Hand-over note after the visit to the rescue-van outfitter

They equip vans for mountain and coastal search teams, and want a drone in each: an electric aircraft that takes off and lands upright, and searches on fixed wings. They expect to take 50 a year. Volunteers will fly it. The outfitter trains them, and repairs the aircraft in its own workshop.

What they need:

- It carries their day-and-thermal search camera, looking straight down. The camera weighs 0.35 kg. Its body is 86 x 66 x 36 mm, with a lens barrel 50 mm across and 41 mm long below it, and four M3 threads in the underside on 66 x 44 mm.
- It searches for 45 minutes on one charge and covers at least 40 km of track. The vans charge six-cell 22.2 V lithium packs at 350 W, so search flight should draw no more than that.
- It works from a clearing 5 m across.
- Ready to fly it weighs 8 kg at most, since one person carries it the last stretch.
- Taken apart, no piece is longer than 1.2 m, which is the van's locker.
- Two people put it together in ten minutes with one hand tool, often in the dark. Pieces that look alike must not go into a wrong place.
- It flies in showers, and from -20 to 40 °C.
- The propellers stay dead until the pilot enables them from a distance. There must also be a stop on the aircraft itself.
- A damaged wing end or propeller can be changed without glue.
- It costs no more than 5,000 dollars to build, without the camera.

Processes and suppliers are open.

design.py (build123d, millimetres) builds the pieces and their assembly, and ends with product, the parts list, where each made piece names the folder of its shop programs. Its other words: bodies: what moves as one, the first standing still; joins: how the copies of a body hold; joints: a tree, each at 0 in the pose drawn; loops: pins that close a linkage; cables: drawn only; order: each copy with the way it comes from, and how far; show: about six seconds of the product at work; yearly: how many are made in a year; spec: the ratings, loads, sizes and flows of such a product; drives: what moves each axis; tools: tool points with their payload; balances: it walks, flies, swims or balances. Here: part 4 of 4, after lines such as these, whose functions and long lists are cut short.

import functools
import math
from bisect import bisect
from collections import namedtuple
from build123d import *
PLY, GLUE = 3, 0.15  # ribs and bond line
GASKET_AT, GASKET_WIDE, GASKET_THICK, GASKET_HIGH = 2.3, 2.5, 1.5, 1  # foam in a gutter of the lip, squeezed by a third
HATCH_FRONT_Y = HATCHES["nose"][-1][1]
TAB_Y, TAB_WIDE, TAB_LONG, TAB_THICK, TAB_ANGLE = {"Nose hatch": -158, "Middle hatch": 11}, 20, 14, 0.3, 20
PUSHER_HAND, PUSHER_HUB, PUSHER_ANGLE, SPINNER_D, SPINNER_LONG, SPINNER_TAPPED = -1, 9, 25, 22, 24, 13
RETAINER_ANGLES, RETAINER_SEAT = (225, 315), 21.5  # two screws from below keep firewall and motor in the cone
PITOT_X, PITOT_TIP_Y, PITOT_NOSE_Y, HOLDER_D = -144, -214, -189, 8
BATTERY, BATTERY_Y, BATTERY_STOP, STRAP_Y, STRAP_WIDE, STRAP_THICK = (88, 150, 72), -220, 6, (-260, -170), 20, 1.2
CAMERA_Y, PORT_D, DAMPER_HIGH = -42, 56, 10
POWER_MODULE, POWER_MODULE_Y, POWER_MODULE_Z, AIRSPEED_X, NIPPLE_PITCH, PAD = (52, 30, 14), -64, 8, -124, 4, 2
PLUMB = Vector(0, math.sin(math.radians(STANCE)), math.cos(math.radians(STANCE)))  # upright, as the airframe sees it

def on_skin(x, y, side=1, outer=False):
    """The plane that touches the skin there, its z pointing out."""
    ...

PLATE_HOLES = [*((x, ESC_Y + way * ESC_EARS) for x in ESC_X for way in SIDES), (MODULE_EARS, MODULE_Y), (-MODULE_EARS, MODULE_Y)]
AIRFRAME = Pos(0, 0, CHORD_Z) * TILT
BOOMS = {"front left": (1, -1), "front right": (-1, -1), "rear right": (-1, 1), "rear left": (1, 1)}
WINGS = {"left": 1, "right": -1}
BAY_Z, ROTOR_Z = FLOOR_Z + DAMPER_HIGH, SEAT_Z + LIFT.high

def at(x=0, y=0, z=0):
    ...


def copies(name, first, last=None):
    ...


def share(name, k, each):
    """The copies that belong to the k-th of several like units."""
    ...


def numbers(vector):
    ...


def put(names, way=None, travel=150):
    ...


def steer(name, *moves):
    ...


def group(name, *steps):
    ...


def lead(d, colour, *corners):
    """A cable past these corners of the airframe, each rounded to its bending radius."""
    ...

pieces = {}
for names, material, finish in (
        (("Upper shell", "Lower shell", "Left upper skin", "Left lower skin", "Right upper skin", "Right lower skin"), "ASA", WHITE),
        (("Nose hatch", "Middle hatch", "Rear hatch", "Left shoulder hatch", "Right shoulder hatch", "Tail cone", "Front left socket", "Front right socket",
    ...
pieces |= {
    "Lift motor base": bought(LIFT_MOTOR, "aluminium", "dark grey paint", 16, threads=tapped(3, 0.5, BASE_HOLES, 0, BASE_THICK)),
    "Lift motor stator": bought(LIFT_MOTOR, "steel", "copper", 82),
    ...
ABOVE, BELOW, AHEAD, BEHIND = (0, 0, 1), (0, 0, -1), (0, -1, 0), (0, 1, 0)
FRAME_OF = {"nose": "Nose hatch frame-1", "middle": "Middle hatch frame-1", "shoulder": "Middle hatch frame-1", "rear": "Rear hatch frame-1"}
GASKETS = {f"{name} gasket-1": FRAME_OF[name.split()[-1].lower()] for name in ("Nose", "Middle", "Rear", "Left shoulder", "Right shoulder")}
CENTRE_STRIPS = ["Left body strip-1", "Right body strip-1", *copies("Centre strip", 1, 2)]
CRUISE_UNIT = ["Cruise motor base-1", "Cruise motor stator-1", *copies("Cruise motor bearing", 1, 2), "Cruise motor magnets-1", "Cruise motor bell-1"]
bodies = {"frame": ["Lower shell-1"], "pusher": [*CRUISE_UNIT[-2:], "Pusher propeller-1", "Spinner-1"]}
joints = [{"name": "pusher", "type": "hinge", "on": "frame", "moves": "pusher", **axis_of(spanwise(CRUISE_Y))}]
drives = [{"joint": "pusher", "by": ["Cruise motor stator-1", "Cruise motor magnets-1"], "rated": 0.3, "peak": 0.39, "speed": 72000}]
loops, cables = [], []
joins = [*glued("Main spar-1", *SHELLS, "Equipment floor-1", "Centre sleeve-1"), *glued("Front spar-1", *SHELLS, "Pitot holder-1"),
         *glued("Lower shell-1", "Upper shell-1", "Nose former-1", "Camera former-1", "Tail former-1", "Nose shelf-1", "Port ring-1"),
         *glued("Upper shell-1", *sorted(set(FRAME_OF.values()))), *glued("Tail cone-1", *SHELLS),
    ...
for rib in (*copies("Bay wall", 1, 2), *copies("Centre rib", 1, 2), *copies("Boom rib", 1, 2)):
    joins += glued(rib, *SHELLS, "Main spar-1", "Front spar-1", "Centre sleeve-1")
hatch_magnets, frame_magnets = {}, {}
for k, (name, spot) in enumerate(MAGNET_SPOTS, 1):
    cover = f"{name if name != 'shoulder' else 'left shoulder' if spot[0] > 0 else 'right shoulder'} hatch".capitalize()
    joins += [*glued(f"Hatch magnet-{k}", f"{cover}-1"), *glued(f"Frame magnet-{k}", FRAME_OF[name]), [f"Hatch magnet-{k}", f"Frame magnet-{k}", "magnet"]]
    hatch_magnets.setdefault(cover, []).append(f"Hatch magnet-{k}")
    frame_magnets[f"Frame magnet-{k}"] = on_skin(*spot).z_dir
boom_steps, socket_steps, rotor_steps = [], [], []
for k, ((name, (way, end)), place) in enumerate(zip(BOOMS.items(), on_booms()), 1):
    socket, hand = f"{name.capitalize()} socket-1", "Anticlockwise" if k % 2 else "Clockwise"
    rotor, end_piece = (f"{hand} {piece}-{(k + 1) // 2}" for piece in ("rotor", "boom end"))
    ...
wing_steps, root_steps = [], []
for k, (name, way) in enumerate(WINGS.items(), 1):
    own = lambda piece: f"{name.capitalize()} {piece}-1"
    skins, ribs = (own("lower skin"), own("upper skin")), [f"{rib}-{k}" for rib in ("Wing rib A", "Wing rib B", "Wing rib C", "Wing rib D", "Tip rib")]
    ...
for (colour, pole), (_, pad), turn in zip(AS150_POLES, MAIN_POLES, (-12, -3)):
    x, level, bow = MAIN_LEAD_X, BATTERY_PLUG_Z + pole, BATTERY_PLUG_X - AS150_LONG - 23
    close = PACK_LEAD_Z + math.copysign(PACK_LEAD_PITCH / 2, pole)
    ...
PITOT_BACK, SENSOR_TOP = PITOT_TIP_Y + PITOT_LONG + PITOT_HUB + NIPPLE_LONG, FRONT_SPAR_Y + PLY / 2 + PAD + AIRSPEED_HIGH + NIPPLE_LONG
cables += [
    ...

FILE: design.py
    *({**lead(2.5, "grey", (PITOT_X - wider, PITOT_BACK, 0), (PITOT_X - wider, wider - 119, 0), (AIRSPEED_X - NIPPLE_PITCH / 2 + wider, wider - 119, 0),
              (AIRSPEED_X - NIPPLE_PITCH / 2 + wider, SENSOR_TOP, 0)), "finish": "clear"} for wider in (0, NIPPLE_PITCH))]  # total and static pressure

order = [
    group("nut plate", put("Nut plate-1"), put(copies("Controller nut", 1, 2), ABOVE)),
    group("frames", put("Main spar-1"), put("Equipment floor-1", AHEAD, 340), put(["Camera former-1", "Tail former-1"], BELOW), put(copies("Bay wall", 1, 2), ABOVE),
          put("Front spar-1", BELOW), put("Battery tray-1", AHEAD, 250), put("Nose former-1", AHEAD), put("Battery stop-1", ABOVE), put(copies("Centre rib", 1, 2), ABOVE),
          put("Centre sleeve-1", (1, 0, 0), 700), put("Boom rib-1", (1, 0, 0)), put("Boom rib-2", (-1, 0, 0)), *socket_steps, *root_steps,
          put([*copies("Camera damper", 1, 4), *copies("Autopilot damper", 1, 4), *copies("Standoff", 1, 4)], ABOVE), put(copies("Floor screw, locking patch", 1, 12), BELOW),
          put("@nut plate", ABOVE), put(copies("Mounting pad", 1, 3), ABOVE), put(["Power module-1", "Battery socket-1", "Airspeed sensor-1"], ABOVE)),
    group("nose", put("Nose shelf-1"), put("Mounting pad-4", ABOVE), put("Mounting pad-5", BELOW), put("Satellite receiver-1", ABOVE), put("Rangefinder-1", BELOW)),
    group("cruise motor", put("Firewall-1"), put("Lead grommet-1", AHEAD), put(CRUISE_UNIT, BEHIND), put(copies("Firewall screw, thread lock", 1, 4), AHEAD)),
    group("roof", put("Upper shell-1"), put(sorted(set(FRAME_OF.values())), BELOW),
          *(put(magnet, way) for magnet, way in frame_magnets.items())),
    group("camera", put("Camera plate-1"), put("Camera-1", ABOVE), put(copies("Camera screw, locking patch", 1, 4), BELOW)),
    put("Lower shell-1"), put(["Port ring-1", "Nose leg-1"], ABOVE), put("Window tape-1", ABOVE), put("Camera window-1", ABOVE), put("@frames", ABOVE),
    put([*copies("Latch block", 1, 2), *copies("Front bearer", 1, 2), *copies("Rear bearer", 1, 2), *CENTRE_STRIPS], ABOVE), put("@nose", ABOVE),
    *(step for k, name in enumerate(WINGS, 1) for step in (
        group(f"{name} plate", put(f"Cooling plate-{k}"), put(share("Clinch nut", k, len(PLATE_HOLES)), BELOW)), put(f"@{name} plate", ABOVE))),
    put("Pitot holder-1", AHEAD, 300), steer("Pitot tube-1", (0, 80, 0), (0, 0, 80)), put("Tail cone-1", BEHIND), put("@roof", ABOVE), put("@cruise motor", BEHIND),
    *(put(screw, Vector(1, 0, 0).rotate(Axis.Y, -angle)) for screw, angle in zip(copies("Retaining screw, locking patch", 1, 2), RETAINER_ANGLES)),
    put("Cruise controller-1", BELOW), put(copies("Controller screw, thread lock", 1, 2), BELOW),
    put([*copies("Lift controller", 1, 4), "Image computer-1", "Data radio-1"], ABOVE), put(copies("Module screw, thread lock", 1, 12), ABOVE),
    put(["Power board-1", "Autopilot-1"], ABOVE), put("@camera", ABOVE), put([*copies("Board screw, locking patch", 1, 4), *copies("Damper screw, locking patch", 1, 8)], ABOVE),
    *(put([f"Rubber foot-{k}", f"Foot washer-{k}"], -PLUMB) for k in range(1, 4)), put(copies("Foot screw", 1, 3), -PLUMB), put(list(GASKETS), ABOVE),
    *boom_steps, put("Wing joiner-1", (1, 0, 0), 1000), *wing_steps, put(copies("Wing screw, locking patch", 1, 2), BELOW),
    steer("Battery-1", (0, 0, BATTERY_STOP + 0.5), (0, -17.5, 3.5), (0, 0, 120)), {"put": copies("Battery strap", 1, 2), "in_place": "tied"},
    steer("Battery plug-1", (-13, 0, 0), (0, 18, 0), (0, 0, 120)),
    *(group(cover, put(f"{cover}-1"), put(held, BELOW)) for cover, held in hatch_magnets.items()),
    {**steer("@Nose hatch", (0, 5.5, 4.4), (0, 0, 120)),
     "turn": {"at": numbers((AIRFRAME * Location(on_skin(0, HATCH_FRONT_Y + GASKET_AT))).position), "axis": [1, 0, 0], "angle": 3}},
    *(put(f"@{cover}", ABOVE) for cover in hatch_magnets if cover != "Nose hatch"), put(copies("Hatch tab", 1, len(TAB_Y)), ABOVE),
    *rotor_steps, put("Pusher propeller-1", BEHIND), put("Spinner-1", BEHIND)]


def flight(rotors, pusher, left, right, seconds):
    turns = {f"{name} rotor": -way * end * rotors for name, (way, end) in BOOMS.items()}
    return {"move": {**turns, "pusher": PUSHER_HAND * pusher, "left servo": left, "right servo": -right}, "seconds": seconds, "steady": True}


product = {
    "name": "VTOL fixed-wing search drone",
    "yearly": 50,
    "pieces": pieces,
    "bodies": bodies,
    "joins": joins,
    "joints": joints,
    "loops": loops,
    "drives": drives,
    "tools": [{"on": "Camera plate-1", "at": numbers(at(0, CAMERA_Y + 30, BAY_Z + PLY).position), "payload_kg": 0.35}],
    "balances": True,
    "cables": cables,
    "order": order,
    "show": [flight(0, 0, 25, 25, 0.5), flight(360, 0, -25, -25, 0.7), flight(1800, 0, 0, 0, 1.5), flight(2880, 1080, -10, -10, 1.3),
             flight(3060, 2520, 20, -20, 1), flight(3060, 3960, 0, 0, 1)],
    "spec": {"grams": 6400, "size": [2000, 1376, None], "volts": 22.2, "watts": 350, "run_hours": 0.75, "use": "outdoor"},
}
